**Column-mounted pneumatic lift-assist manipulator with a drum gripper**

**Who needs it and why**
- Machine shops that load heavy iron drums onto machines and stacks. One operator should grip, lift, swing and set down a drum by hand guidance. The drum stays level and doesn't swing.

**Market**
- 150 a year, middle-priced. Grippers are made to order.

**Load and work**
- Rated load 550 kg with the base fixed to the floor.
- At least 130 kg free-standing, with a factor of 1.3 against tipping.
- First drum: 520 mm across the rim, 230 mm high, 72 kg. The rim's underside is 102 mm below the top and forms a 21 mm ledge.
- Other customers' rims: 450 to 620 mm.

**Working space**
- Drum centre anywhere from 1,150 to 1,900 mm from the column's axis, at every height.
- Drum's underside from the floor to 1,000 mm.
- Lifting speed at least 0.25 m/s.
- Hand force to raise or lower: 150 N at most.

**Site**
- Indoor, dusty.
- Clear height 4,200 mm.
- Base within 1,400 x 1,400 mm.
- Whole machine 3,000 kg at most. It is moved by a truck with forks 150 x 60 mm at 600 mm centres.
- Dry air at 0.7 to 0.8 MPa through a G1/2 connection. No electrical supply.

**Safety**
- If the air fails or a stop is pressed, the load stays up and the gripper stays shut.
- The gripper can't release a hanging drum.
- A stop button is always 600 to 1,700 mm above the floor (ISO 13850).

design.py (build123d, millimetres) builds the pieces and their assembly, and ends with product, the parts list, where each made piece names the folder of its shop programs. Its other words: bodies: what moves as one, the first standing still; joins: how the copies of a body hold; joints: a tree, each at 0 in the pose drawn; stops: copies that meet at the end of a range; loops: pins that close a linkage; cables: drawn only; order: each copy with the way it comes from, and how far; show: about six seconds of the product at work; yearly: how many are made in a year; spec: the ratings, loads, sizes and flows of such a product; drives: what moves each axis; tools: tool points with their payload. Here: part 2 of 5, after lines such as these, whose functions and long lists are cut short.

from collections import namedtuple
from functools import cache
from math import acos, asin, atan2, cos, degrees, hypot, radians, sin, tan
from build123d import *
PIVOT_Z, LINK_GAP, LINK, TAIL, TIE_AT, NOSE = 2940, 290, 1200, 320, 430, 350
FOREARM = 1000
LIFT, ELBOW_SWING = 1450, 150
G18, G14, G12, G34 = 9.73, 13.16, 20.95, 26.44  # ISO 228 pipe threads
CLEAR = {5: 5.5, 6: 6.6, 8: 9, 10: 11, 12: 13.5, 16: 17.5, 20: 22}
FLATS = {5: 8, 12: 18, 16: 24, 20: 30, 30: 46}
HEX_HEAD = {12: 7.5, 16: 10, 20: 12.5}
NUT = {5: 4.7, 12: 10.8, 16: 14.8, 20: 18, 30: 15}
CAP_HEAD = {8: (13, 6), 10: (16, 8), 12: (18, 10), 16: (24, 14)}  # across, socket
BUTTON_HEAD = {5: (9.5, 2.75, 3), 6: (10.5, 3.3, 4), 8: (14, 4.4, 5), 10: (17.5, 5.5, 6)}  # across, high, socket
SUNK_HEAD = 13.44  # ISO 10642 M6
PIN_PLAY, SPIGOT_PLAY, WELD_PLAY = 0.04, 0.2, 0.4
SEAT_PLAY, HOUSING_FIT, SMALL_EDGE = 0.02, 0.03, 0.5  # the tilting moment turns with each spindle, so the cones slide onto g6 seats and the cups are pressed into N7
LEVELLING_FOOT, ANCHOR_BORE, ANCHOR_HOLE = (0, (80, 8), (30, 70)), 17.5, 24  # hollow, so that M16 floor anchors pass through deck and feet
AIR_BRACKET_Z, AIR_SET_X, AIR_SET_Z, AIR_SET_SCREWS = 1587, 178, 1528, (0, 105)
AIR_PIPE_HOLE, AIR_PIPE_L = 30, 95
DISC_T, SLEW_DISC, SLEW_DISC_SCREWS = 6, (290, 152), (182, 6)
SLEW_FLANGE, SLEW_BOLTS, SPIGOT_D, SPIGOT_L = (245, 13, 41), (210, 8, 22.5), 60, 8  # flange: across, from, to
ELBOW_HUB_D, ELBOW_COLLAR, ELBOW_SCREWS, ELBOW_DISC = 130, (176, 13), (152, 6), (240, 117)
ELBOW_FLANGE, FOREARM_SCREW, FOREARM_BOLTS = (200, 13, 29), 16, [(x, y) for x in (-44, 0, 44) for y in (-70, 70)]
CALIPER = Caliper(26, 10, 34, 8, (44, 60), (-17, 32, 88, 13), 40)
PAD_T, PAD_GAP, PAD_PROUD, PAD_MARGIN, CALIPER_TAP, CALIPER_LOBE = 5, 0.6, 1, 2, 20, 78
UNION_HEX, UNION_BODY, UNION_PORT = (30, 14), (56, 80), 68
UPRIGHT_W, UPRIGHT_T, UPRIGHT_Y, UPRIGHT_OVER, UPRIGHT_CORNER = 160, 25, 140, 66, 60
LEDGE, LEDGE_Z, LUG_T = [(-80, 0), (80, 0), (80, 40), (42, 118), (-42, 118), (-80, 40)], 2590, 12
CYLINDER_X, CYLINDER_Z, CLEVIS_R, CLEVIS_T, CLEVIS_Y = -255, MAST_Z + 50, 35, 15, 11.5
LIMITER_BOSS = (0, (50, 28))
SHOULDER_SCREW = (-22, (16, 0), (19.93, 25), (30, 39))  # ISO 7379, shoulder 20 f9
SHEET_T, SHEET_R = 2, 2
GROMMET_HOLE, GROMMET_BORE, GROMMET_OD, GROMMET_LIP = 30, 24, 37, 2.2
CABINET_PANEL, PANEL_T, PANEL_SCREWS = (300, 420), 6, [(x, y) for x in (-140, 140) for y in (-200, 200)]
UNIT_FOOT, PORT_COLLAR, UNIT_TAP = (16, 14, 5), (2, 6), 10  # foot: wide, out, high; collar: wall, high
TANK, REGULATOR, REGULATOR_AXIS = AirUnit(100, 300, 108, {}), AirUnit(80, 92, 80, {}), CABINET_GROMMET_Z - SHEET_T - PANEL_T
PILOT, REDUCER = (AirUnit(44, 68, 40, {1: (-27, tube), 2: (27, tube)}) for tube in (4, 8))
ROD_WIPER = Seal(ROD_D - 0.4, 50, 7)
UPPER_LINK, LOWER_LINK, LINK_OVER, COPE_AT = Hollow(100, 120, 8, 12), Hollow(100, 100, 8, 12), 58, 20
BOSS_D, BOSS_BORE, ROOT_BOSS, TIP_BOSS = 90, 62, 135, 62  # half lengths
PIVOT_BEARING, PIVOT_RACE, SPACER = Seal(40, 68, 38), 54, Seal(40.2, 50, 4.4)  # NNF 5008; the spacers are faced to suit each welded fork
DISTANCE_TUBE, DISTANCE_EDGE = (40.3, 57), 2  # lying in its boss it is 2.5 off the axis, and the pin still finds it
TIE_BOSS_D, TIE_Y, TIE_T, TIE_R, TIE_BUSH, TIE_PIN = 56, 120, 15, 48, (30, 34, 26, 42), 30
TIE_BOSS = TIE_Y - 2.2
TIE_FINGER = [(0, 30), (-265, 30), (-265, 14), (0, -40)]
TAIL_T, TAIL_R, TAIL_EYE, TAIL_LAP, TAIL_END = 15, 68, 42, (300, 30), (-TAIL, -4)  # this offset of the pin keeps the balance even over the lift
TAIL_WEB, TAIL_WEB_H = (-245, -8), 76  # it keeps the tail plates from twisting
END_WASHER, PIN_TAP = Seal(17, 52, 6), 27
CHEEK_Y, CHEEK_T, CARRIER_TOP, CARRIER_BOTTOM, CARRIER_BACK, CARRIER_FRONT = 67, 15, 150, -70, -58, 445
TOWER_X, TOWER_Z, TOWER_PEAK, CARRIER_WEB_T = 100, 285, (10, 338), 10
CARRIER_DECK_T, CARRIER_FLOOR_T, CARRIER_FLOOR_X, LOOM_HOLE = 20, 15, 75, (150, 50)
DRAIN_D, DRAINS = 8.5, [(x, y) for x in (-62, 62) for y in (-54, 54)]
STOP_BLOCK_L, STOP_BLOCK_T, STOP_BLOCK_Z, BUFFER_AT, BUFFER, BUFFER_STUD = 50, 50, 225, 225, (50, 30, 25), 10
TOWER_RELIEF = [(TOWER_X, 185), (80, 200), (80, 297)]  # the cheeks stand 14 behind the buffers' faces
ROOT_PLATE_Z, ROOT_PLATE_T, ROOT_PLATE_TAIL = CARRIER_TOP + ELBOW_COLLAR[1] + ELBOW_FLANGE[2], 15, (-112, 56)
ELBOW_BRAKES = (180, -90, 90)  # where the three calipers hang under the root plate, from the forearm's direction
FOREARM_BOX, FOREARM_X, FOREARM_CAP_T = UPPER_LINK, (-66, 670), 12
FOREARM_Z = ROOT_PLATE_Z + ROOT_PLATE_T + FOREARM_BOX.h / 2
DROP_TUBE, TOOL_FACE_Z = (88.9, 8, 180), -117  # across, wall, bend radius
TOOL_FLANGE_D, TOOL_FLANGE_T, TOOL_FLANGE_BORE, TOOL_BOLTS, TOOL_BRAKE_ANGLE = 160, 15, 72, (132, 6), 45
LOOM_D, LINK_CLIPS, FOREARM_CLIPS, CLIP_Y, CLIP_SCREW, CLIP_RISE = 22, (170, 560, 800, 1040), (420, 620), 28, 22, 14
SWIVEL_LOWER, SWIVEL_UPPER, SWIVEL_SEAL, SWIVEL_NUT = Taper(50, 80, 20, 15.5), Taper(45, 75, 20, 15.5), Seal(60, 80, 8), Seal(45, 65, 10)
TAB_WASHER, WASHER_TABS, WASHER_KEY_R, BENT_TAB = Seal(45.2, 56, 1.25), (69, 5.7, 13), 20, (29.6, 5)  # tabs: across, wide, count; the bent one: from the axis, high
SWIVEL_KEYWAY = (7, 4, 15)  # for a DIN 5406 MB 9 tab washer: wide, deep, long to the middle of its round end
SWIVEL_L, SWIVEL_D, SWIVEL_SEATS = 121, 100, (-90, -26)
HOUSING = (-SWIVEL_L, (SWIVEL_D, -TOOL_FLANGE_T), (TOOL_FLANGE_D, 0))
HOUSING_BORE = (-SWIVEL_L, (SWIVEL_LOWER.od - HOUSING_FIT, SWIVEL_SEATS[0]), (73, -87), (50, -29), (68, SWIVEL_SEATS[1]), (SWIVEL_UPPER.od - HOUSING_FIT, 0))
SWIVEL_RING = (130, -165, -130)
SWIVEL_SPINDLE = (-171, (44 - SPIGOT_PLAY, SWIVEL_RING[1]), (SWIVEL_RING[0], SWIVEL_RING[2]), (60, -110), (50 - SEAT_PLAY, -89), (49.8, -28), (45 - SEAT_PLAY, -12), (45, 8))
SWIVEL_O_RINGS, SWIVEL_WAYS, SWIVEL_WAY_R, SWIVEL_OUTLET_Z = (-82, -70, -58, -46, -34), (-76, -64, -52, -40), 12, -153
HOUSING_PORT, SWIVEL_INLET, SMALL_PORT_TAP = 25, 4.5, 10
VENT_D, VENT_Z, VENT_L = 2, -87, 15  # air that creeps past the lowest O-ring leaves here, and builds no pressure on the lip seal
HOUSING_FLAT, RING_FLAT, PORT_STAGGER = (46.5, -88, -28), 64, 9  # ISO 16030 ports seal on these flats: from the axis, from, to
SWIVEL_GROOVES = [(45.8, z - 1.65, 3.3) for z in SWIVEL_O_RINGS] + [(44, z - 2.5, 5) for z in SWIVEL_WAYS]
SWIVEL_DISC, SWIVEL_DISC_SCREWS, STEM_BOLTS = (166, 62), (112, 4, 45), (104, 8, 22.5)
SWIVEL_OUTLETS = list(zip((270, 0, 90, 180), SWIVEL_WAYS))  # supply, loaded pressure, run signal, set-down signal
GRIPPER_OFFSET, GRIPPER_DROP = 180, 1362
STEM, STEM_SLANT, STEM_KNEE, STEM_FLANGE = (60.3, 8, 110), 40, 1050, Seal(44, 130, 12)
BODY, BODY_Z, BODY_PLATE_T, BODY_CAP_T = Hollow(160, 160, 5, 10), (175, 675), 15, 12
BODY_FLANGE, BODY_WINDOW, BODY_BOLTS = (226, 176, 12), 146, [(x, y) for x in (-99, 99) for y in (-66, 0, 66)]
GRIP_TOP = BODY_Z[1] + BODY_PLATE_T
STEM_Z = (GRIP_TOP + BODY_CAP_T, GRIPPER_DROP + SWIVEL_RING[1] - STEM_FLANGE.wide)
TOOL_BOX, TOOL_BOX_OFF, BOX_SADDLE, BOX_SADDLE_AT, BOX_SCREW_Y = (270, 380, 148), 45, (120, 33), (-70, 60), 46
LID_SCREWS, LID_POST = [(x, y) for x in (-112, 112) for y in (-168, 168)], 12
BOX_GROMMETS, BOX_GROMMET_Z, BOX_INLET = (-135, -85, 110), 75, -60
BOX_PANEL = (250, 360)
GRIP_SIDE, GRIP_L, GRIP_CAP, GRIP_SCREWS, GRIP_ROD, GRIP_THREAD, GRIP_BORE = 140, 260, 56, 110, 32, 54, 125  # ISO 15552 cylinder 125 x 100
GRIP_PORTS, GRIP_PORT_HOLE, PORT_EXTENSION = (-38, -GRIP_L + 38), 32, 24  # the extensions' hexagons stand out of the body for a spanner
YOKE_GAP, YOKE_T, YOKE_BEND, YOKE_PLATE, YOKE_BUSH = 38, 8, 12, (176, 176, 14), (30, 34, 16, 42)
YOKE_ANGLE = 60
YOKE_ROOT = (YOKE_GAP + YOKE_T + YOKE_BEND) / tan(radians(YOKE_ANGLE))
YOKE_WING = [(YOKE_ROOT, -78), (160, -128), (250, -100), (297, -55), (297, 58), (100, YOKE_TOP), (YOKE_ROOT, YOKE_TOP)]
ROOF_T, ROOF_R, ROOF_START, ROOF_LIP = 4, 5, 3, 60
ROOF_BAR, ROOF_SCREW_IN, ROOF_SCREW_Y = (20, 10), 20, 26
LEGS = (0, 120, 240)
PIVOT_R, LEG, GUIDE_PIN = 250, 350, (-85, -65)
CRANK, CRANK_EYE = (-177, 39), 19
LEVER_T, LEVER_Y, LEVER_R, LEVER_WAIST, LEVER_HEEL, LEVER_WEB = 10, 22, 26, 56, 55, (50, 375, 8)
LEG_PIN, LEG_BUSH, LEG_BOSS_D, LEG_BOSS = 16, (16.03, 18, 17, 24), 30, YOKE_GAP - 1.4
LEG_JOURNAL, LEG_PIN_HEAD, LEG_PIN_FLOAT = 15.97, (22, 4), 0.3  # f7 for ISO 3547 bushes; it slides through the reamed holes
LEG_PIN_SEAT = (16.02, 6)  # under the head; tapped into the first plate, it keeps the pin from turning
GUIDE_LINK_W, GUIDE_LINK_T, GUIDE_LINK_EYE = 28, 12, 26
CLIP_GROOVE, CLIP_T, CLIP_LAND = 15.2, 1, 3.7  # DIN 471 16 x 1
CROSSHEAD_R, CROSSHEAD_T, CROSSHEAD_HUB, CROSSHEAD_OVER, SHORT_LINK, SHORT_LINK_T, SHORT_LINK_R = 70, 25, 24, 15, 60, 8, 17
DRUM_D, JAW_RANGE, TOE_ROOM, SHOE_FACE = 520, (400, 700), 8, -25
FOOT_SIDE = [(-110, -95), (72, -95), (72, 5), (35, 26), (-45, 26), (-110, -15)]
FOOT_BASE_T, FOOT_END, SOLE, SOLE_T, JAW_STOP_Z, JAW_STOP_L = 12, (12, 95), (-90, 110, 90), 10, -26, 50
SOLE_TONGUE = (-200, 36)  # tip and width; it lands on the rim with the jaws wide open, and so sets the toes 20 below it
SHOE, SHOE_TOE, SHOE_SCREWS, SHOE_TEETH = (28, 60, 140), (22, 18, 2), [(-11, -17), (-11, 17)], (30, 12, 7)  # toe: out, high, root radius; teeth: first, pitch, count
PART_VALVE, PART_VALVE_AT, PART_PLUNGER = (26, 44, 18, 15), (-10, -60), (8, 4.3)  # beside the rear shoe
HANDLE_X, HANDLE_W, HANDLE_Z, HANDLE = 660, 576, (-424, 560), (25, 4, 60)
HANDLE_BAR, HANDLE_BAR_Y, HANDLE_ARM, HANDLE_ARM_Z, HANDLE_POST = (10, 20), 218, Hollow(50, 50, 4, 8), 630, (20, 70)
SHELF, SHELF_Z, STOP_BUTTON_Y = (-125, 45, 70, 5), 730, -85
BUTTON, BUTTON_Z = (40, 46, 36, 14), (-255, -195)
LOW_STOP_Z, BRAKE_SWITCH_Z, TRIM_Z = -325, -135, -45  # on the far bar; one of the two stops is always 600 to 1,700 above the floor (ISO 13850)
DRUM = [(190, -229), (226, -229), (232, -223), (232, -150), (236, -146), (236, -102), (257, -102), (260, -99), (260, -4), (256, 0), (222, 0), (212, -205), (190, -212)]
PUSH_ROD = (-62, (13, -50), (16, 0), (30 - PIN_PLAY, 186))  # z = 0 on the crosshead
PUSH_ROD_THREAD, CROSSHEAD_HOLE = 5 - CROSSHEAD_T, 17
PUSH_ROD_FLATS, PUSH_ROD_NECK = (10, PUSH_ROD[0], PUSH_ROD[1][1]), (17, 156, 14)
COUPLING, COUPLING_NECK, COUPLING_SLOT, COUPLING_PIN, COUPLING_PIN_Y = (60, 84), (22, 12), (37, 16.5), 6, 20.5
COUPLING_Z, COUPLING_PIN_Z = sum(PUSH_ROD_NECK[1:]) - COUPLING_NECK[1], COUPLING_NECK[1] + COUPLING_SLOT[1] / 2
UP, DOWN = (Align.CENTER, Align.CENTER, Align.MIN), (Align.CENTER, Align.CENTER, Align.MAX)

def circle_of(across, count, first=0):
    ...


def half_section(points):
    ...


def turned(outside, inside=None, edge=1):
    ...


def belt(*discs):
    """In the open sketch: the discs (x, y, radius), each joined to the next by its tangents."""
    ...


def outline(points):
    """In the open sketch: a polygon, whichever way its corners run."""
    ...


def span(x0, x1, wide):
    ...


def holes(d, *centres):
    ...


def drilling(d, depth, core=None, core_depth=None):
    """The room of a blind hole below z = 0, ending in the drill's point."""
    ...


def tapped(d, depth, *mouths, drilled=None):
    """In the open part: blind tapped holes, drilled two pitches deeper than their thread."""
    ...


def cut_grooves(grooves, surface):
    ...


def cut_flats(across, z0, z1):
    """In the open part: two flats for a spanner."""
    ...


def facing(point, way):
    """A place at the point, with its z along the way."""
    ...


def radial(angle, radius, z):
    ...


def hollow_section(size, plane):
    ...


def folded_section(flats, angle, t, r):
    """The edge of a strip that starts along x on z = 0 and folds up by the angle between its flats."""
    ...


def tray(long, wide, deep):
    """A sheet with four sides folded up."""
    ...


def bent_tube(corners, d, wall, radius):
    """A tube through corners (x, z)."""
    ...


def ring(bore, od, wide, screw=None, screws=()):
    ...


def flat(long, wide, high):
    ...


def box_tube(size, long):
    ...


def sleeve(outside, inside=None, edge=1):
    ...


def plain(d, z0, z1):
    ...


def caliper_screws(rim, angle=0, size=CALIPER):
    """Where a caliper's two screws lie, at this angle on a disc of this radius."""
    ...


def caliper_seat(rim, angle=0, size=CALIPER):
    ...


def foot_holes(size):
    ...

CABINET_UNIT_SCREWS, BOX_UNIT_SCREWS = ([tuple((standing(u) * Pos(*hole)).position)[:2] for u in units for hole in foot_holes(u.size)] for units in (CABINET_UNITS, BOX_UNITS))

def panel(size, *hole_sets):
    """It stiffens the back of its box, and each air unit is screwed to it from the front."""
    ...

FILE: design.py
TIE_BOSS_OUTLINES = plain(TIE_BOSS_D, -TIE_BOSS, TIE_BOSS), (-TIE_BOSS, (TIE_BUSH[1], 28 - TIE_BOSS), (31, TIE_BOSS - 28), (TIE_BUSH[1], TIE_BOSS))
TAIL_Y = UPPER_LINK.w / 2 + TAIL_T
TAIL_BOSS_OUTLINES = plain(TIE_BOSS_D, CLEVIS_Y, TAIL_Y), plain(TIE_PIN, CLEVIS_Y, TAIL_Y)


def make_tie_boss():
    return sleeve(*TIE_BOSS_OUTLINES, SMALL_EDGE)


def make_tail_boss():
    return sleeve(*TAIL_BOSS_OUTLINES)


def make_limiter_boss():
    with BuildPart() as part:
        revolve(turned(LIMITER_BOSS), Axis.Z)
        Hole(16 / 2)
    return part.part


def make_tail_plate():
    with BuildPart() as part:
        with BuildSketch():
            belt((*TAIL_END, TAIL_EYE), (0, 0, TAIL_R), (TAIL_LAP[0], 0, TAIL_LAP[1]))
            holes(BOSS_D + WELD_PLAY)
            holes(TIE_BOSS_D + WELD_PLAY, TAIL_END)
        extrude(amount=TAIL_T)
    return part.part


def make_tail_web():
    return flat(TAIL_WEB_H, UPPER_LINK.w, TAIL_T)


def make_tie_plate():
    with BuildPart() as part:
        with BuildSketch():
            belt((0, 0, TIE_R), (0, LINK_GAP, TIE_R))
            outline(TIE_FINGER)
            holes(TIE_PIN, (0, 0), (0, LINK_GAP))
        extrude(amount=TIE_T)
    return part.part


# Pins: nominal diameter and half length
ROOT_PIN, TIP_PIN = (PIVOT_BEARING.bore, UPRIGHT_Y + UPRIGHT_T), (PIVOT_BEARING.bore, CHEEK_Y + CHEEK_T)
CROSS_PIN, TAIL_PIN, FOOT_PIN = (TIE_PIN, TIE_Y + TIE_T), (TIE_PIN, TAIL_Y), (TIE_PIN, CLEVIS_Y + CLEVIS_T)


def pin_outline(d, half):
    return plain(d - PIN_PLAY, -half, half)


def tapped_pin(d, half):
    with BuildPart() as part:
        revolve(turned(pin_outline(d, half)), Axis.Z)
        if half > 1.5 * PIN_TAP:
            tapped(16, PIN_TAP, Pos(0, 0, half), facing((0, 0, -half), (0, 0, -1)))
        else:
            Hole(16 / 2)
    return part.part


def make_root_pin():
    return tapped_pin(*ROOT_PIN)


def make_tip_pin():
    return tapped_pin(*TIP_PIN)


def make_tie_pin():
    return tapped_pin(*CROSS_PIN)


def make_tail_pin():
    return tapped_pin(*TAIL_PIN)


def make_cylinder_pin():
    return tapped_pin(*FOOT_PIN)


SPACER_OUTLINES = plain(SPACER.od, 0, SPACER.wide), plain(SPACER.bore, 0, SPACER.wide)


def make_pivot_spacer():
    return sleeve(*SPACER_OUTLINES, SMALL_EDGE)


def distance_tube_outlines(half):
    inner_ring = half + 0.5 - PIVOT_BEARING.wide
    return [plain(d, -inner_ring, inner_ring) for d in DISTANCE_TUBE[::-1]]


def make_root_distance_tube():
    return sleeve(*distance_tube_outlines(ROOT_BOSS), DISTANCE_EDGE)


def make_tip_distance_tube():
    return sleeve(*distance_tube_outlines(TIP_BOSS), DISTANCE_EDGE)


def make_end_washer():
    return ring(*END_WASHER)


# ================================================================ carrier and forearm
CARRIER_W, CARRIER_ROOM = 2 * (CHEEK_Y + CHEEK_T), (CARRIER_BOTTOM + CARRIER_FLOOR_T, CARRIER_TOP - CARRIER_DECK_T)


def make_carrier_cheek():
    low, high = CARRIER_ROOM
    with BuildPart() as part:
        with BuildSketch() as side:
            outline([(CARRIER_BACK, CARRIER_BOTTOM), (CARRIER_FLOOR_X, CARRIER_BOTTOM), (CARRIER_FLOOR_X, low), (CARRIER_FRONT, low), (CARRIER_FRONT, high),
                     (TOWER_X, high), *TOWER_RELIEF, TOWER_PEAK, (CARRIER_BACK, TOWER_PEAK[1])])
            fillet(side.vertices().group_by(Axis.X)[0], 45)
            holes(PIVOT_BEARING.bore, (0, 0), (0, LINK_GAP))
        extrude(amount=CHEEK_T)
    return part.part


def make_carrier_deck():
    with BuildPart() as part:
        with BuildSketch():
            span(TOWER_X - NOSE, CARRIER_FRONT - NOSE, CARRIER_W)
            holes(ELBOW_HUB_D)
            holes(10, *circle_of(*ELBOW_SCREWS))
        extrude(amount=CARRIER_DECK_T)
    return part.part


def make_carrier_floor():
    with BuildPart() as part:
        with BuildSketch():
            span(CARRIER_FLOOR_X - NOSE, CARRIER_FRONT - NOSE, CARRIER_W)
            holes(ELBOW_HUB_D)
            holes(LOOM_HOLE[1], (LOOM_HOLE[0] - NOSE, 0))
            holes(DRAIN_D, *DRAINS)
        extrude(amount=CARRIER_FLOOR_T)
    return part.part


def make_carrier_front():
    return flat(CARRIER_ROOM[1] - CARRIER_ROOM[0], 2 * CHEEK_Y, CARRIER_WEB_T)


def make_carrier_web():
    return flat(TOWER_Z - CARRIER_ROOM[1], 2 * CHEEK_Y, CARRIER_WEB_T)


def buffer_seat(back, side):
    """A place on the stop block's flank, this far behind the elbow axis: the folded forearm lies one buffer's height from it."""
    fold = radians(180 - ELBOW_SWING)
    y = (back * sin(fold) - FOREARM_BOX.w / 2 - BUFFER[1]) / cos(fold)
    return facing((-back, side * y, STOP_BLOCK_T / 2), (sin(fold), side * cos(fold), 0))


def make_stop_block():
    back = NOSE - TOWER_X
    corners = [buffer_seat(u, side).position for u, side in ((back, -1), (back - STOP_BLOCK_L, -1), (back - STOP_BLOCK_L, 1), (back, 1))]
    with BuildPart() as part:
        with BuildSketch():
            outline([(p.X, p.Y) for p in corners])
        extrude(amount=STOP_BLOCK_T)
        tapped(BUFFER_STUD, BUFFER[2] + 3, buffer_seat(BUFFER_AT, -1), buffer_seat(BUFFER_AT, 1))
    return part.part


def make_forearm_root_plate():
    with BuildPart() as part:
        with BuildSketch():
            belt((0, 0, ELBOW_FLANGE[0] / 2 + 5), (ROOT_PLATE_TAIL[0], 0, ROOT_PLATE_TAIL[1]))
            belt((0, ROOT_PLATE_TAIL[0], ROOT_PLATE_TAIL[1]), (0, -ROOT_PLATE_TAIL[0], ROOT_PLATE_TAIL[1]))
            holes(SPIGOT_D)
            holes(CLEAR[FOREARM_SCREW], *FOREARM_BOLTS)
            for angle in ELBOW_BRAKES:
                caliper_seat(ELBOW_DISC[0] / 2, angle)
        extrude(amount=ROOT_PLATE_T)
    return part.part


def make_forearm_box():
    with BuildPart() as part:
        extrude(hollow_section(FOREARM_BOX, Plane.YZ.offset(FOREARM_X[0])), FOREARM_X[1] - FOREARM_X[0])
        with Locations(*[(x, CLIP_Y - CLIP_SCREW) for x in FOREARM_CLIPS]):
            Cylinder(6 / 2, FOREARM_BOX.h, align=DOWN, mode=Mode.SUBTRACT)
    return part.part


def make_forearm_cap():
    with BuildPart() as part:
        with BuildSketch():
            RectangleRounded(FOREARM_BOX.h, FOREARM_BOX.w, FOREARM_BOX.r)
        extrude(amount=FOREARM_CAP_T)
    return part.part


DROP_PATH = [(FOREARM_X[1] + FOREARM_CAP_T, FOREARM_Z), (FOREARM, FOREARM_Z), (FOREARM, TOOL_FACE_Z + TOOL_FLANGE_T)]


def make_drop_tube():
    return bent_tube(DROP_PATH, *DROP_TUBE)


def make_tool_flange():
    ears = caliper_screws(SWIVEL_DISC[0] / 2)
    with BuildPart() as part:
        with BuildSketch():
            Circle(TOOL_FLANGE_D / 2)
            with Locations((ears[0][0] - 14, 0)):
                RectangleRounded(56, 2 * CALIPER.screw + 28, 14)
            holes(TOOL_FLANGE_BORE)
            holes(CLEAR[12], *circle_of(*TOOL_BOLTS))
            holes(CLEAR[8], *ears)
        extrude(amount=TOOL_FLANGE_T)
    return part.part


# ================================================================ swivel
SWIVEL_PORTS = [Pos(PORT_STAGGER * (-1) ** (k + 1), 0) * radial(90, HOUSING_FLAT[0], z) for k, z in enumerate(SWIVEL_WAYS)]
SWIVEL_VENT = radial(270, SWIVEL_D / 2, VENT_Z)


def make_swivel_housing():
    off, z0, z1 = HOUSING_FLAT
    with BuildPart() as part:
        revolve(turned(HOUSING, HOUSING_BORE), Axis.Z)
        with Locations(*circle_of(*TOOL_BOLTS)):
            Hole(12 / 2)
        with Locations((0, off, z0)):
            Box(SWIVEL_D, SWIVEL_D, z1 - z0, align=(Align.CENTER, Align.MIN, Align.MIN), mode=Mode.SUBTRACT)
        tapped(G18, SMALL_PORT_TAP, *SWIVEL_PORTS)
        with Locations(*SWIVEL_PORTS):  # small where they break in, so that the O-rings pass them unhurt
            add(drilling(SWIVEL_INLET, HOUSING_PORT), mode=Mode.SUBTRACT)
        with Locations(SWIVEL_VENT):
            add(drilling(VENT_D, VENT_L), mode=Mode.SUBTRACT)
    return part.part


SWIVEL_DISC_HOLES = circle_of(*SWIVEL_DISC_SCREWS)


def make_swivel_spindle():
    end, rim, (wide, deep, long) = SWIVEL_SPINDLE[0], RING_FLAT, SWIVEL_KEYWAY
    with BuildPart() as part:
        revolve(turned(SWIVEL_SPINDLE), Axis.Z)
        cut_grooves(SWIVEL_GROOVES, SWIVEL_LOWER.bore)
        with BuildSketch(radial(0, SWIVEL_NUT.bore / 2, SWIVEL_SPINDLE[-1][1])):
            SlotCenterToCenter(2 * long, wide)
        extrude(amount=-deep, mode=Mode.SUBTRACT)
        for angle, z in SWIVEL_OUTLETS:  # each air way: in from its groove, down the spindle, out through the ring
            with Locations(radial(angle, rim, SWIVEL_OUTLET_Z)):
                Box(rim, rim, rim, align=UP, mode=Mode.SUBTRACT)
            tapped(G14, SMALL_PORT_TAP, Rot(0, 0, angle) * facing((SWIVEL_WAY_R, 0, end), (0, 0, -1)), drilled=z - end + 3)
            tapped(G18, SMALL_PORT_TAP, radial(angle, rim, SWIVEL_OUTLET_Z), drilled=rim - SWIVEL_WAY_R)
            with Locations(radial(angle, SWIVEL_LOWER.bore / 2, z)):
                add(drilling(SWIVEL_INLET, SWIVEL_LOWER.bore / 2 - SWIVEL_WAY_R), mode=Mode.SUBTRACT)
        tapped(10, 21, *[facing((x, y, SWIVEL_RING[1]), (0, 0, -1)) for x, y in circle_of(*STEM_BOLTS)])
        tapped(6, 12, *[(x, y, SWIVEL_RING[2]) for x, y in SWIVEL_DISC_HOLES])
    return part.part


def make_swivel_brake_disc():
    with BuildPart() as part:
        add(ring(SWIVEL_DISC[1], SWIVEL_DISC[0], DISC_T))
        with Locations(*[(x, y, DISC_T) for x, y in SWIVEL_DISC_HOLES]):
            CounterSinkHole(CLEAR[6] / 2, SUNK_HEAD / 2, counter_sink_angle=90)
    return part.part


# ================================================================ gripper frame
STEM_PATH = [(GRIPPER_OFFSET, STEM_Z[1]), (GRIPPER_OFFSET, STEM_KNEE), (0, STEM_KNEE - GRIPPER_OFFSET / tan(radians(STEM_SLANT))), (0, STEM_Z[0])]
GRIP_BOLTS = [(x * GRIP_SCREWS / 2, y * GRIP_SCREWS / 2) for x in (-1, 1) for y in (-1, 1)]


def make_stem():
    return bent_tube(STEM_PATH, *STEM)


def make_stem_flange():
    return ring(*STEM_FLANGE, CLEAR[10], circle_of(*STEM_BOLTS))


def make_body_cap():
    with BuildPart() as part:
        with BuildSketch():
            RectangleRounded(*BODY_FLANGE)
            holes(CLEAR[10], *BODY_BOLTS)
            holes(CLEAR[12], *GRIP_BOLTS)
        extrude(amount=BODY_CAP_T)
    return part.part


def make_box_saddle():
    with BuildPart() as part:
        with BuildSketch():
            span(TOOL_BOX_OFF - BOX_SADDLE[1], TOOL_BOX_OFF, BOX_SADDLE[0])
            holes(STEM[0] + WELD_PLAY)
        extrude(amount=LUG_T)
        tapped(6, 14, *[facing((TOOL_BOX_OFF, y, LUG_T / 2), (1, 0, 0)) for y in (-BOX_SCREW_Y, BOX_SCREW_Y)])
    return part.part


BOX_SCREWS = [(x, y) for x in BOX_SADDLE_AT for y in (-BOX_SCREW_Y, BOX_SCREW_Y)]
BOX_WALL_HOLES = [(1, y) for y in BOX_GROMMETS] + [(-1, BOX_INLET)]  # lower or upper wall, and y


def make_tool_box():
    with BuildPart() as part:
        add(tray(*TOOL_BOX))
        with Locations(*BOX_SCREWS, *LID_SCREWS):
            Hole(CLEAR[6] / 2)
        with Locations(*[facing((0, y, BOX_GROMMET_Z), (way, 0, 0)) for way, y in BOX_WALL_HOLES]):
            Cylinder(GROMMET_HOLE / 2, TOOL_BOX[0], align=UP, mode=Mode.SUBTRACT)
    return part.part


def make_tool_box_panel():
    return panel(BOX_PANEL, (5, BOX_UNIT_SCREWS), (CLEAR[6], BOX_SCREWS + LID_SCREWS))


def make_tool_box_lid():
    with BuildPart() as part:
        with BuildSketch():
            RectangleRounded(*TOOL_BOX[:2], SHEET_T + SHEET_R)
            holes(CLEAR[6], *LID_SCREWS)
        extrude(amount=SHEET_T)
    return part.part


LID_POST_L = TOOL_BOX[2] - SHEET_T - PANEL_T + 0.5


def make_lid_post():
    with BuildPart() as part:
        Cylinder(LID_POST / 2, LID_POST_L, align=UP)
        tapped(6, 14, Pos(0, 0, LID_POST_L), facing((0, 0, 0), (0, 0, -1)))
    return part.part


def make_body_flange():
    with BuildPart() as part:
        with BuildSketch():
            RectangleRounded(*BODY_FLANGE)
            RectangleRounded(BODY_WINDOW, BODY_WINDOW, 8, mode=Mode.SUBTRACT)
            holes(10, *BODY_BOLTS)
        extrude(amount=BODY_PLATE_T)
    return part.part


def make_body_tube():
    with BuildPart() as part:
        extrude(hollow_section(BODY, Plane.XY), BODY_Z[1] - BODY_Z[0])
        with Locations(*[radial(-90, 0, GRIP_TOP + z - BODY_Z[0]) for z in GRIP_PORTS]):
            Cylinder(GRIP_PORT_HOLE / 2, BODY.h, align=UP, mode=Mode.SUBTRACT)
    return part.part


def make_yoke_plate():
    with BuildPart() as part:
        with BuildSketch():
            RectangleRounded(*YOKE_PLATE)
            holes(YOKE_BUSH[1])
        extrude(amount=BODY_PLATE_T)
    return part.part


def yoke_wing():
    with BuildSketch() as wing:
        outline(YOKE_WING)
        fillet(wing.vertices().filter_by(lambda v: v.Y < 0 and v.X > 2 * YOKE_ROOT), 30)
        holes(LEG_PIN, (PIVOT_R, 0), (PIVOT_R + GUIDE_PIN[0], GUIDE_PIN[1]))
    return wing.sketch


def make_yoke_cheek():
    """One plate, bent 60 degrees, is the side of two neighbouring arms."""
    bend = Axis((YOKE_ROOT, 0, YOKE_T + YOKE_BEND), (0, 1, 0))
    with BuildPart() as part:
        wing = extrude(yoke_wing(), YOKE_T)
        revolve(wing.faces().sort_by(Axis.X)[0], bend, YOKE_ANGLE)
        add(wing.mirror(Plane.YZ.offset(YOKE_ROOT)).rotate(bend, YOKE_ANGLE))
    return part.part


ROOF_SLOPE = degrees(atan2(YOKE_WING[5][1] - YOKE_WING[4][1], YOKE_WING[4][0] - YOKE_WING[5][0]))
ROOF_FLATS = ((YOKE_WING[4][0] - YOKE_WING[5][0]) / cos(radians(ROOF_SLOPE)) - ROOF_START - (ROOF_R + ROOF_T) * tan(radians(45 - ROOF_SLOPE / 2)), ROOF_LIP)
ROOF_BARS = (ROOF_SCREW_IN, ROOF_FLATS[0] - ROOF_SCREW_IN)
ROOF_SCREWS = [(x, YOKE_GAP + y) for x in ROOF_BARS for y in (-ROOF_SCREW_Y, ROOF_SCREW_Y)]


def make_yoke_roof():
    with BuildPart() as part:
        extrude(folded_section(ROOF_FLATS, 90 - ROOF_SLOPE, ROOF_T, ROOF_R), 2 * YOKE_GAP, dir=(0, 1, 0))
        with Locations(*ROOF_SCREWS):
            Hole(CLEAR[6] / 2)
    return part.part


def make_roof_bar():
    with BuildPart() as part:
        Box(ROOF_BAR[0], 2 * YOKE_GAP, ROOF_BAR[1], align=UP)
        with Locations((0, -ROOF_SCREW_Y), (0, ROOF_SCREW_Y)):
            Hole(6 / 2)
    return part.part


HANDLE_PATH = [(0, HANDLE_Z[1]), (HANDLE_W / 2, HANDLE_Z[1]), (HANDLE_W / 2, HANDLE_Z[0]), (0, HANDLE_Z[0])]
HANDLE_ARM_L = HANDLE_X - HANDLE_POST[0] / 2 - BODY.w / 2


def make_handle_half():
    return bent_tube(HANDLE_PATH, *HANDLE)


def make_handle_bar():
    with BuildPart() as part:
        with Locations((0, 0, HANDLE_Z[0] + HANDLE[0] / 2)):
            Box(*HANDLE_BAR, HANDLE_Z[1] - HANDLE_Z[0] - HANDLE[0], align=UP)
        with Locations(*[radial(0, 0, z + way * BUTTON[3]) for z in (*BUTTON_Z, LOW_STOP_Z, BRAKE_SWITCH_Z) for way in (-1, 1)]):
            Hole(CLEAR[6] / 2)
        with Locations(*[radial(0, 0, TRIM_Z + z) for _, z in foot_holes(PILOT)]):
            Hole(5 / 2)
    return part.part


def make_handle_arm():
    return box_tube(HANDLE_ARM, HANDLE_ARM_L)


def make_handle_post():
    return flat(*HANDLE_POST, SHELF_Z - HANDLE_Z[1] - HANDLE[0] / 2)


def make_stop_shelf():
    with BuildPart() as part:
        with BuildSketch() as plan:
            span(*SHELF[:3])
            fillet(plan.vertices(), 10)
            holes(22.5, (STOP_BUTTON_Y, 0))  # IEC 60947 button hole, for panels to 6 thick
        extrude(amount=SHELF[3])
    return part.part


# ================================================================ jaws
def make_push_rod():
    with BuildPart() as part:
        revolve(turned(PUSH_ROD), Axis.Z)
        cut_grooves([PUSH_ROD_NECK], YOKE_BUSH[0])
        cut_flats(*PUSH_ROD_FLATS)
    return part.part


def make_rod_coupling():
    side, high = COUPLING
    with BuildPart() as part:
        Box(side, side, high, align=UP)
        for (wide, deep), z in ((COUPLING_NECK, 0), (COUPLING_SLOT, COUPLING_NECK[1])):
            with Locations((0, 0, z)):
                Box(wide, side, deep, align=UP, mode=Mode.SUBTRACT)
        with Locations((0, 0, high)):
            Hole(27 / 2, high - COUPLING_PIN_Z)
        with Locations(*[facing((0, y, COUPLING_PIN_Z), (1, 0, 0)) for y in (-COUPLING_PIN_Y, COUPLING_PIN_Y)]):
            Hole(COUPLING_PIN / 2)
    return part.part


def make_crosshead():
    with BuildPart() as part:
        with BuildSketch():
            Circle(CROSSHEAD_HUB)
            with PolarLocations(0, len(LEGS)):
                Rectangle(CROSSHEAD_R + CROSSHEAD_OVER, CROSSHEAD_T, align=(Align.MIN, Align.CENTER))
            holes(CROSSHEAD_HOLE)
        extrude(amount=CROSSHEAD_T)
        with Locations(*[Rot(0, 0, a) * facing((CROSSHEAD_R, 0, CROSSHEAD_T / 2), (0, 1, 0)) for a in LEGS]):
            Cylinder(LEG_PIN / 2, CROSSHEAD_T, mode=Mode.SUBTRACT)
    return part.part


def make_short_link():
    with BuildPart() as part:
        with BuildSketch():
            belt((0, 0, SHORT_LINK_R), (0, SHORT_LINK, SHORT_LINK_R))
            holes(LEG_BUSH[1], (0, 0), (0, SHORT_LINK))
        extrude(amount=SHORT_LINK_T)
    return part.part


def make_lever_plate():
    with BuildPart() as part:
        with BuildSketch():
            belt((0, 0, LEVER_R), (*CRANK, CRANK_EYE))
            outline([(LEVER_R, 0), (-LEVER_WAIST, 0), (-LEVER_R, -LEG - 10), (8, -LEG - LEVER_HEEL), (LEVER_R, -LEG - LEVER_HEEL)])
            holes(LEG_BOSS_D + WELD_PLAY, (0, 0), (0, -LEG))
            holes(LEG_PIN, CRANK)
        extrude(amount=LEVER_T)
    return part.part


def make_lever_web():
    return flat(*LEVER_WEB)


LEG_BOSS_OUTLINES = plain(LEG_BOSS_D, -LEG_BOSS, LEG_BOSS), plain(LEG_BUSH[1], -LEG_BOSS, LEG_BOSS)


def make_leg_boss():
    return sleeve(*LEG_BOSS_OUTLINES, SMALL_EDGE)


def make_guide_link():
    with BuildPart() as part:
        with BuildSketch():
            Rectangle(GUIDE_LINK_W, LEG, align=(Align.CENTER, Align.MAX))
            with Locations((0, 0), (0, -LEG)):
                Circle(GUIDE_LINK_EYE)
            holes(LEG_BOSS_D + WELD_PLAY, (0, 0), (0, -LEG))
        extrude(amount=GUIDE_LINK_T)
    return part.part


SHORT_LINK_Y = CROSSHEAD_T / 2 + 0.5
LEG_GRIP, LINK_GRIP, CROSSHEAD_GRIP = (side + LEG_PIN_FLOAT for side in (YOKE_GAP + YOKE_T, LEVER_Y + LEVER_T, SHORT_LINK_Y + SHORT_LINK_T))  # from a pin's middle to its circlip


def clip_groove(grip):
    return CLIP_GROOVE, -grip - CLIP_T - 0.1, CLIP_T + 0.1


def headed_pin_outline(grip, seated):
    under = grip - LEG_PIN_FLOAT
    shank = [(LEG_JOURNAL, under - LEG_PIN_SEAT[1]), (LEG_PIN_SEAT[0], under)] if seated else [(LEG_JOURNAL, under)]
    return -grip - CLIP_LAND, *shank, (LEG_PIN_HEAD[0], under + LEG_PIN_HEAD[1])


def grooved_pin(grip, seated=True):
    with BuildPart() as part:
        revolve(turned(headed_pin_outline(grip, seated), edge=SMALL_EDGE), Axis.Z)
        cut_grooves([clip_groove(grip)], LEG_PIN)
    return part.part


def make_leg_pin():
    return grooved_pin(LEG_GRIP)


def make_link_pin():
    return grooved_pin(LINK_GRIP)


def make_crosshead_pin():
    """It floats in the bushes of its two links."""
    return grooved_pin(CROSSHEAD_GRIP, seated=False)


def make_foot_side():
    with BuildPart() as part:
        with BuildSketch() as side:
            outline(FOOT_SIDE)
            fillet(side.vertices().filter_by(lambda v: v.Y > FOOT_SIDE[0][1] and v.X < FOOT_SIDE[1][0]), 15)
            holes(LEG_PIN, (0, 0), GUIDE_PIN)
        extrude(amount=YOKE_T)
    return part.part


def make_foot_base():
    with BuildPart() as part:
        with BuildSketch():
            span(FOOT_SIDE[0][0], FOOT_SIDE[1][0], 2 * (YOKE_GAP + 2 * YOKE_T))
            holes(CLEAR[10], *SHOE_SCREWS)
        extrude(amount=FOOT_BASE_T)
    return part.part


def make_foot_end():
    with BuildPart() as part:
        with BuildSketch():
            Rectangle(2 * YOKE_GAP, FOOT_END[1], align=(Align.CENTER, Align.MIN))
            holes(12, (0, JAW_STOP_Z - FOOT_SIDE[0][1]))
        extrude(amount=FOOT_END[0])
    return part.part


def make_jaw_sole():
    with BuildPart() as part:
        with BuildSketch() as plan:
            half = [(SOLE_TONGUE[0], SOLE_TONGUE[1] / 2), (SOLE[0], SOLE[2] / 2), (SOLE[1], SOLE[2] / 2)]
            outline(half + [(x, -y) for x, y in half[::-1]])
            fillet(plan.vertices(), 12)
            holes(CLEAR[10], *SHOE_SCREWS)
        extrude(amount=SOLE_T)
    return part.part


TOOTH_DEPTH = 1.5
TEETH_Z = [-SHOE_TEETH[0] - k * SHOE_TEETH[1] for k in range(SHOE_TEETH[2])]


def make_jaw_shoe():
    """Its face centres the drum, and its level toe carries it under the rim."""
    thick, wide, high = SHOE
    back, tip, ledge = SHOE_FACE + thick, SHOE_FACE - SHOE_TOE[0], SHOE_TOE[1] - high
    with BuildPart() as part:
        with BuildSketch(Plane.XZ) as side:
            outline([(SHOE_FACE, 0), (SHOE_FACE, ledge), (tip, ledge), (tip, -high), (back, -high), (back, 0)])
            fillet(side.vertices().sort_by_distance((SHOE_FACE, ledge))[0], SHOE_TOE[2])
            with Locations(*[(SHOE_FACE, z) for z in TEETH_Z]):
                Circle(TOOTH_DEPTH, mode=Mode.SUBTRACT)
        extrude(amount=wide / 2, both=True)
        tapped(10, 21, *SHOE_SCREWS)
        tapped(5, 10, *[facing((PART_VALVE_AT[0], wide / 2, PART_VALVE_AT[1] + z), (0, 1, 0)) for z in (-PART_VALVE[3], PART_VALVE[3])])
    return part.part


def make_drum():
    """The workpiece."""
    with BuildPart() as part:
        revolve(half_section(DRUM), Axis.Z)
    return part.part


# ================================================================ bought parts
def hexagon(flats, z0, z1, mode=Mode.ADD):
    with BuildSketch(Plane.XY.offset(z0)) as plan:
        RegularPolygon(flats / 2, 6, major_radius=False)
    extrude(plan.sketch, z1 - z0, mode=mode)


def round_bar(d, z0, z1, mode=Mode.ADD):
    with Locations((0, 0, z0)):
        Cylinder(d / 2, z1 - z0, align=UP, mode=mode)


def make_hex_bolt(d, long):
    with BuildPart() as part:
        hexagon(FLATS[d], 0, HEX_HEAD[d])
        round_bar(d, -long, 0)
    return part.part


def make_cap_screw(d, long):
    across, socket = CAP_HEAD[d]
    with BuildPart() as part:
        round_bar(across, 0, d)
        chamfer(part.edges().sort_by(Axis.Z)[-1], d / 10)
        hexagon(socket, d / 2, d, Mode.SUBTRACT)
        round_bar(d, -long, 0)
    return part.part


def make_button_screw(d, long):
    across, high, socket = BUTTON_HEAD[d]
    with BuildPart() as part:
        revolve(half_section([(0, -long), (d / 2, -long), (d / 2, 0), (across / 2, 0), (across / 2, 0.2 * high), (0.4 * across, 0.65 * high), (0.24 * across, high), (0, high)]), Axis.Z)
        hexagon(socket, 0.4 * high, high, Mode.SUBTRACT)
    return part.part


def make_sunk_screw(d, long):
    with BuildPart() as part:
        revolve(half_section([(0, -long), (d / 2, -long), (d / 2, (d - SUNK_HEAD) / 2), (SUNK_HEAD / 2, 0), (0, 0)]), Axis.Z)
        hexagon(4, -2.6, 0, Mode.SUBTRACT)
    return part.part


def make_shoulder_screw():
    with BuildPart() as part:
        revolve(turned(SHOULDER_SCREW, edge=0.3), Axis.Z)
        hexagon(10, SHOULDER_SCREW[-1][1] - 8, SHOULDER_SCREW[-1][1], Mode.SUBTRACT)
    return part.part


def make_nut(d, insert=0, high=None):
    with BuildPart() as part:
        hexagon(FLATS[d], 0, high or NUT[d])
        if insert:
            round_bar(0.9 * FLATS[d], NUT[d], NUT[d] + insert)
        Hole(d / 2)
    return part.part


def make_slotted_nut(size):
    with BuildPart() as part:
        add(ring(*size))
        with PolarLocations(size.od / 2, 4):
            Box(6, 8, 3 * size.wide, mode=Mode.SUBTRACT)
    return part.part


def make_tab_washer():
    """Its inner tab lies in the spindle's keyway, and one outer tab is bent up into a slot of the nut."""
    (across, wide, count), t = WASHER_TABS, TAB_WASHER.wide
    with BuildPart() as part:
        with BuildSketch():
            Circle(TAB_WASHER.od / 2)
            with Locations(*[Rot(0, 0, 360 * k / count) for k in range(1, count)]):
                span(0, across / 2, wide)
            holes(TAB_WASHER.bore)
            span(WASHER_KEY_R, BENT_TAB[0] + t, wide)
        extrude(amount=t)
        with Locations((BENT_TAB[0] + t / 2, 0)):
            Box(t, wide, BENT_TAB[1], align=UP)
    return part.part


def make_spring_pin():
    with BuildPart() as part:
        add(ring(COUPLING_PIN - 2.4, COUPLING_PIN, COUPLING[0]))
        Box(COUPLING_PIN, 0.6, COUPLING[0], align=(Align.MIN, Align.CENTER, Align.MIN), mode=Mode.SUBTRACT)
    return part.part

def make_circlip():
    inner = CLIP_GROOVE / 2
    with BuildPart() as part:
        with BuildSketch():
            with Locations((0, 0.4)):
                Circle(inner + 1.8)
            with Locations((0, -inner - 1)):
                Rectangle(10, 5)
            holes(CLIP_GROOVE)
            Rectangle(3.3, 2 * inner, align=(Align.CENTER, Align.MAX), mode=Mode.SUBTRACT)
            holes(1.7, (-3.3, -inner - 1.5), (3.3, -inner - 1.5))
        extrude(amount=CLIP_T)
    return part.part


def raceway(size, z):
    return size.od / 2 - 0.26 * (size.od - size.bore) / 2 + 0.16 * z


def make_taper_cup(size):
    """The outer ring; its back lies on z = 0."""
    with BuildPart() as part:
        revolve(half_section([(raceway(size, 0), 0), (size.od / 2 - 1, 0), (size.od / 2, 1), (size.od / 2, size.cup), (raceway(size, size.cup), size.cup)]), Axis.Z)
    return part.part


def make_taper_cone(size):
    """The inner ring with its rollers; its back lies one bearing width up."""
    r, rib = size.bore / 2, size.bore / 2 + (size.od - size.bore) / 4
    with BuildPart() as part:
        revolve(half_section([(r, 0), (r + 4, 0), (raceway(size, 2) - 0.04, 2), (raceway(size, size.cup) - 0.04, size.cup), (rib, size.wide), (r + size.corner, size.wide), (r, size.wide - size.corner)]), Axis.Z)
    return part.part


def make_pivot_outer_ring():
    return sleeve(plain(PIVOT_BEARING.od, 1 - PIVOT_BEARING.wide, 0), plain(PIVOT_RACE + 0.06, 1 - PIVOT_BEARING.wide, 0), 0.8)


def make_pivot_inner_ring():
    return sleeve(plain(PIVOT_RACE, 0.5 - PIVOT_BEARING.wide, 0.5), plain(PIVOT_BEARING.bore, 0.5 - PIVOT_BEARING.wide, 0.5), 0.5)


def make_lip_seal(size):
    """Its open side faces +z."""
    r, rim, w = size.bore / 2, size.od / 2, size.wide
    with BuildPart() as part:
        revolve(half_section([(r + 1, 0), (rim, 0), (rim, w), (rim - 2, w), (rim - 2, 2), (r + 3, 2), (r + 3, 0.8 * w), (r + 0.6, 0.8 * w), (r, 0.65 * w), (r, 0.55 * w)]), Axis.Z)
    return part.part


def make_cup_seal(bore, od, high):
    """Its lips open to +z, and are drawn into the faces that they press on."""
    r, rim, lip, squeeze = bore / 2, od / 2, (od - bore) / 7, 0.03 * (od - bore)
    with BuildPart() as part:
        revolve(half_section([(r, 0), (rim, 0), (rim + squeeze, high), (rim - lip, high), ((r + rim) / 2, 0.55 * high), (r + lip, high), (r - squeeze, high)]), Axis.Z)
    return part.part


def make_rod_wiper():
    r, rim, high = ROD_WIPER.bore / 2, ROD_WIPER.od / 2, ROD_WIPER.wide
    with BuildPart() as part:
        revolve(half_section([(r + 1.5, 0), (rim, 0), (rim, high - 2), (r + 2.5, high - 2), (r + 0.8, high), (r, high), (r + 1.5, high / 2)]), Axis.Z)
    return part.part


def make_o_ring(bore, cord):
    with BuildPart() as part:
        Torus((bore + cord) / 2, cord / 2)
    return part.part


def make_flanged_bush(bore, od, long, flange):
    wall = (od - bore) / 2
    return sleeve((wall - long, (od, 0), (flange, wall)), plain(bore, wall - long, wall), 0.2)


def make_rod_end(size):
    """The eye lies about y, the shank points down."""
    with BuildPart() as part:
        Cylinder(size.head / 2, size.wide - 4, rotation=(90, 0, 0))
        Cylinder(size.bore / 2 + 5, size.wide, rotation=(90, 0, 0))
        Box(0.8 * size.shank, size.wide - 4, size.head / 2 + 6, align=DOWN)
        round_bar(size.shank, -size.long, -size.head / 2 - 5)
        Cylinder(size.bore / 2, size.wide, rotation=(90, 0, 0), mode=Mode.SUBTRACT)
        if size.shank > size.thread:
            round_bar(size.thread, -size.long, size.deep - size.long, Mode.SUBTRACT)
    return part.part


def make_levelling_foot():
    with BuildPart() as part:
        revolve(turned(LEVELLING_FOOT), Axis.Z)
        Hole(ANCHOR_BORE / 2)
        hexagon(19, LEVELLING_FOOT[-1][1] - 16, LEVELLING_FOOT[-1][1], Mode.SUBTRACT)
    return part.part


def make_elbow_buffer():
    return sleeve((-BUFFER[2], (BUFFER_STUD, 0), (BUFFER[0], BUFFER[1])), edge=0.5)


def pad_seats(size):
    """In a caliper: the faces of its upper and lower pad, z away from the disc."""
    return [Pos(size.body[0] / 2, 0, -size.rise) * Rot(turn, 0, 0) * Pos(0, 0, DISC_T / 2 + PAD_GAP) for turn in (0, 180)]


def make_brake_pad(size, play=0):
    return flat(-size.body[0] - 2 * PAD_MARGIN + play, size.pad + play, PAD_T)


def make_caliper(size):
    """x = 0 on the disc's rim, z = 0 on the mounting face. Both pads close, so it needn't float."""
    x0, x1, wide, below = size.body
    pocket = make_brake_pad(size, 0.1)
    with BuildPart() as part:
        with BuildSketch() as plan:
            span(x0, x1, wide)
            fillet(plan.vertices(), 8)
        extrude(amount=-size.rise - below)
        with Locations((3, 0, -size.rise)):
            Box(wide, wide, DISC_T + 2 * (PAD_GAP + PAD_PROUD), align=(Align.MAX, Align.CENTER, Align.CENTER), mode=Mode.SUBTRACT)
        with Locations(*pad_seats(size)):
            add(pocket, mode=Mode.SUBTRACT)
        with Locations((size.at, 0)):
            round_bar(size.pot[0], 0, size.pot[1])
        with Locations(*caliper_screws(0, size=size)):
            round_bar(size.thread, -CALIPER_TAP, 0, Mode.SUBTRACT)
    return part.part


def make_union_rotor():
    with BuildPart() as part:
        round_bar(G12, 0, 13)
        hexagon(UNION_HEX[0], -UNION_HEX[1], 0)
        round_bar(24, -50, -UNION_HEX[1])
        Hole(6)
    return part.part


def make_union_housing():
    with BuildPart() as part:
        round_bar(UNION_BODY[0], -UNION_HEX[1] - UNION_BODY[1], -UNION_HEX[1] - 0.1)
        round_bar(24.06, -50.1, 0, Mode.SUBTRACT)
        round_bar(12, -UNION_PORT - 6, 0, Mode.SUBTRACT)
        with Locations(radial(90, 0, -UNION_PORT)):
            round_bar(12, 0, 14, Mode.SUBTRACT)
            round_bar(G12, 13, UNION_BODY[0], Mode.SUBTRACT)
    return part.part


def make_air_pipe():
    """A long nipple with a socket on its outer end."""
    return sleeve((0, (G12, AIR_PIPE_L - 20), (28, AIR_PIPE_L)), (0, (14, AIR_PIPE_L - 14), (G12, AIR_PIPE_L)), 0.3)


Fitting = namedtuple("Fitting", "thread deep flats collar body axis reach tube")
LARGE_FITTING, SMALL_FITTING, SIGNAL_FITTING = Fitting(G12, 9, 27, 7, 25, 24, 34, 16), Fitting(G18, 6, 13, 5, 14, 13, 22, 8), Fitting(G18, 6, 13, 5, 9, 13, 17, 4)


def make_push_in_elbow(size):
    with BuildPart() as part:
        round_bar(size.thread, -size.deep, 0)
        hexagon(size.flats, 0, size.collar)
        round_bar(size.body - 2, size.collar, size.axis)
        with Locations(radial(0, 0, size.axis)):
            round_bar(size.body, -size.body / 2, size.reach)
            round_bar(size.tube, -0.4 * size.tube, size.reach, Mode.SUBTRACT)
        round_bar(0.72 * size.tube, -size.deep, size.axis, Mode.SUBTRACT)
    return part.part


def make_push_in_fitting(size):
    with BuildPart() as part:
        round_bar(size.thread, -size.deep, 0)
        hexagon(size.flats, 0, size.collar)
        round_bar(size.body, size.collar, size.reach)
        round_bar(size.tube, size.collar, size.reach, Mode.SUBTRACT)
        Hole(0.36 * size.tube)
    return part.part


def make_plug():
    with BuildPart() as part:
        round_bar(G14, -8, 0)
        hexagon(6, -5, 0, Mode.SUBTRACT)
    return part.part


def make_silencer():
    with BuildPart() as part:
        round_bar(G34, -12, 0)
        hexagon(30, 0, 7)
        round_bar(26, 7, 30)
        Hole(9)
    return part.part


Banjo = namedtuple("Banjo", "thread deep body high flats top axis reach neck socket bore")
LIFT_BANJO, JAW_BANJO = Banjo(G34, 14, 42, 70, 30, 90, 28, 42, 34, G34, 18), Banjo(G18, 6, 18, 30, 13, 42, 13, 26, 14, 8, 5)
FUSE_L, FUSE_STUD, LIFT_HOSE, LIFT_HOSE_BORE = 85, 14, 22, 16


def make_port_valve(size):
    """A piloted valve that screws straight into a cylinder's port; its pilot tube enters on top."""
    with BuildPart() as part:
        round_bar(size.thread, -size.deep, 0)
        round_bar(size.body, 0, size.high)
        hexagon(size.flats, size.high, size.top)
        with Locations(radial(0, 0, size.axis)):
            round_bar(size.neck, 0, size.reach)
            round_bar(size.socket, size.reach - 16, size.reach, Mode.SUBTRACT)
            round_bar(size.bore - 1, 0, size.reach, Mode.SUBTRACT)
        round_bar(size.bore, -size.deep, size.axis + size.bore / 2, Mode.SUBTRACT)
        round_bar(4, size.top - 10, size.top, Mode.SUBTRACT)
    return part.part


def make_hose_burst_valve():
    with BuildPart() as part:
        round_bar(G34, -FUSE_STUD, 0)
        hexagon(32, 0, 55)
        round_bar(28, 55, FUSE_L)
        round_bar(LIFT_HOSE, 60, FUSE_L, Mode.SUBTRACT)
        Hole(LIFT_HOSE_BORE / 2)
    return part.part


def make_relief_valve():
    with BuildPart() as part:
        round_bar(G12, -12, 0)
        hexagon(27, 0, 12)
        revolve(turned((12, (24, 56), (16, 68))), Axis.Z)
        round_bar(13, -12, 10, Mode.SUBTRACT)
    return part.part


def make_port_extension():
    with BuildPart() as part:
        round_bar(G12, -10, 0)
        hexagon(24, 0, PORT_EXTENSION)
        round_bar(G18, PORT_EXTENSION - SMALL_PORT_TAP, PORT_EXTENSION, Mode.SUBTRACT)
        Hole(4)
    return part.part


def unit_feet(size):
    Box(UNIT_FOOT[0], size.long + 2 * UNIT_FOOT[1], UNIT_FOOT[2], align=UP)
    with Locations(*foot_holes(size)):
        round_bar(CLEAR[5], 0, UNIT_FOOT[2], Mode.SUBTRACT)


def make_air_unit(size, knob=None, knob_y=0):
    with BuildPart() as part:
        with BuildSketch():
            RectangleRounded(size.wide, size.long, 4)
        extrude(amount=size.high)
        unit_feet(size)
        for y, tube in size.ports.values():
            with Locations((0, y, size.high)):
                add(ring(tube, tube + 2 * PORT_COLLAR[0], PORT_COLLAR[1]))
        if knob:
            with Locations((0, knob_y)):
                add(sleeve((size.high, *knob)))
    return part.part


def make_regulator(size):
    return make_air_unit(size, ((40, 70), (14, 78), (30, 100)))


def make_main_regulator():
    return make_air_unit(REGULATOR, ((70, 86), (92, 104), (40, 114)))


def make_adjustable_valve(size):
    return make_air_unit(size, ((6, 36), (12, 46)), -28)


def valve_housing():
    wide, long, high, screw = BUTTON
    with BuildPart() as part:
        with BuildSketch():
            RectangleRounded(wide, long, 4)
        extrude(amount=high)
        with Locations((0, -screw), (0, screw)):
            round_bar(6, 0, UNIT_TAP + 2, Mode.SUBTRACT)
    return part.part


def make_button_valve():
    """The button lies below the rim of its shroud."""
    with BuildPart() as part:
        add(valve_housing())
        revolve(turned((BUTTON[2], (30, 52)), (BUTTON[2], (24, 52))), Axis.Z)
        revolve(turned((BUTTON[2], (22, 49))), Axis.Z)
    return part.part


def make_brake_switch():
    with BuildPart() as part:
        add(valve_housing())
        revolve(turned((BUTTON[2], (30, 46))), Axis.Z)
        with Locations((0, 0, 46)):
            Box(7, 28, 14, align=UP)
    return part.part


def make_handle_stop_valve():
    with BuildPart() as part:
        add(valve_housing())
        round_bar(22, BUTTON[2], BUTTON[2] + 10)
    return part.part


def make_part_valve():
    """Its plunger points to -x, and is drawn pressed in by the drum."""
    wide, long, high, screw = PART_VALVE
    with BuildPart() as part:
        with BuildSketch():
            RectangleRounded(wide, long, 3)
            holes(CLEAR[5], (0, -screw), (0, screw))
        extrude(amount=high)
        with Locations(radial(180, wide / 2, high / 2)):
            round_bar(PART_PLUNGER[0], 0, PART_PLUNGER[1])
    return part.part


def make_stop_valve():
    with BuildPart() as part:
        Box(36, 40, 44, align=DOWN)
        round_bar(22, 0, SHELF[3] + 10)
    return part.part


def make_stop_mushroom():
    with BuildPart() as part:
        revolve(turned((0, (30, 14), (20, 20), (40, 34)), edge=3), Axis.Z)
        round_bar(22, 0, 11, Mode.SUBTRACT)
    return part.part


TANK_AXIS = TANK.high - TANK.wide / 2


def make_tank():
    with BuildPart() as part:
        with Locations(radial(90, 0, TANK_AXIS)):
            Cylinder(TANK.wide / 2, TANK.long)
        fillet(part.edges().filter_by(GeomType.CIRCLE), 30)
        with Locations((0, -TANK.long / 3), (0, TANK.long / 3)):
            Box(50, 24, 20, align=UP)
        unit_feet(TANK)
    return part.part


def make_air_set():
    """Filter with bowl and drain, regulator with gauge, and lockable shut-off; its back lies on z = 0, y is up."""
    filter_x, regulator_x = AIR_SET_SCREWS
    with BuildPart() as part:
        with BuildSketch() as front:
            span(-34, 34, 70)
            span(34, 60, 44)
            span(60, 150, 96)
            span(150, 178, 60)
        extrude(amount=70)
        with Locations(facing((filter_x, 0, 35), (0, 1, 0))):
            add(sleeve((-150, (12, -100), (54, -30)), edge=4))
        with Locations(facing((regulator_x, 0, 35), (0, 1, 0))):
            add(sleeve((-105, (10, -75), (62, 58), (44, 76)), edge=3))
        with Locations((regulator_x, 0)):
            round_bar(52, 70, 94)
        with Locations(*[(x, 0) for x in AIR_SET_SCREWS]):
            round_bar(6, 0, UNIT_TAP + 2, Mode.SUBTRACT)
        with Locations(radial(0, 0, 35)):
            round_bar(G12, 162, 178, Mode.SUBTRACT)  # G1/2 inlet
            round_bar(12, -34, 178, Mode.SUBTRACT)
    return part.part


def make_grip_cylinder():
    """Its rear face lies on z = 0, the rod points down, the ports face -y."""
    with BuildPart() as part:
        for z in (-GRIP_CAP, -GRIP_L):
            with BuildSketch(Plane.XY.offset(z)):
                RectangleRounded(GRIP_SIDE, GRIP_SIDE, 14)
            extrude(amount=GRIP_CAP)
        round_bar(GRIP_BORE + 9, -GRIP_L, 0)
        round_bar(60, -GRIP_L - 40, -GRIP_L)
        round_bar(GRIP_ROD + 0.06, -GRIP_L - 40, -GRIP_CAP, Mode.SUBTRACT)
        round_bar(GRIP_BORE, GRIP_CAP - GRIP_L, -GRIP_CAP, Mode.SUBTRACT)
        with Locations(*GRIP_BOLTS):
            round_bar(12, -22, 0, Mode.SUBTRACT)
        with Locations(*[radial(-90, GRIP_SIDE / 2, z) for z in GRIP_PORTS]):
            round_bar(G12, -14, 0, Mode.SUBTRACT)
    return part.part
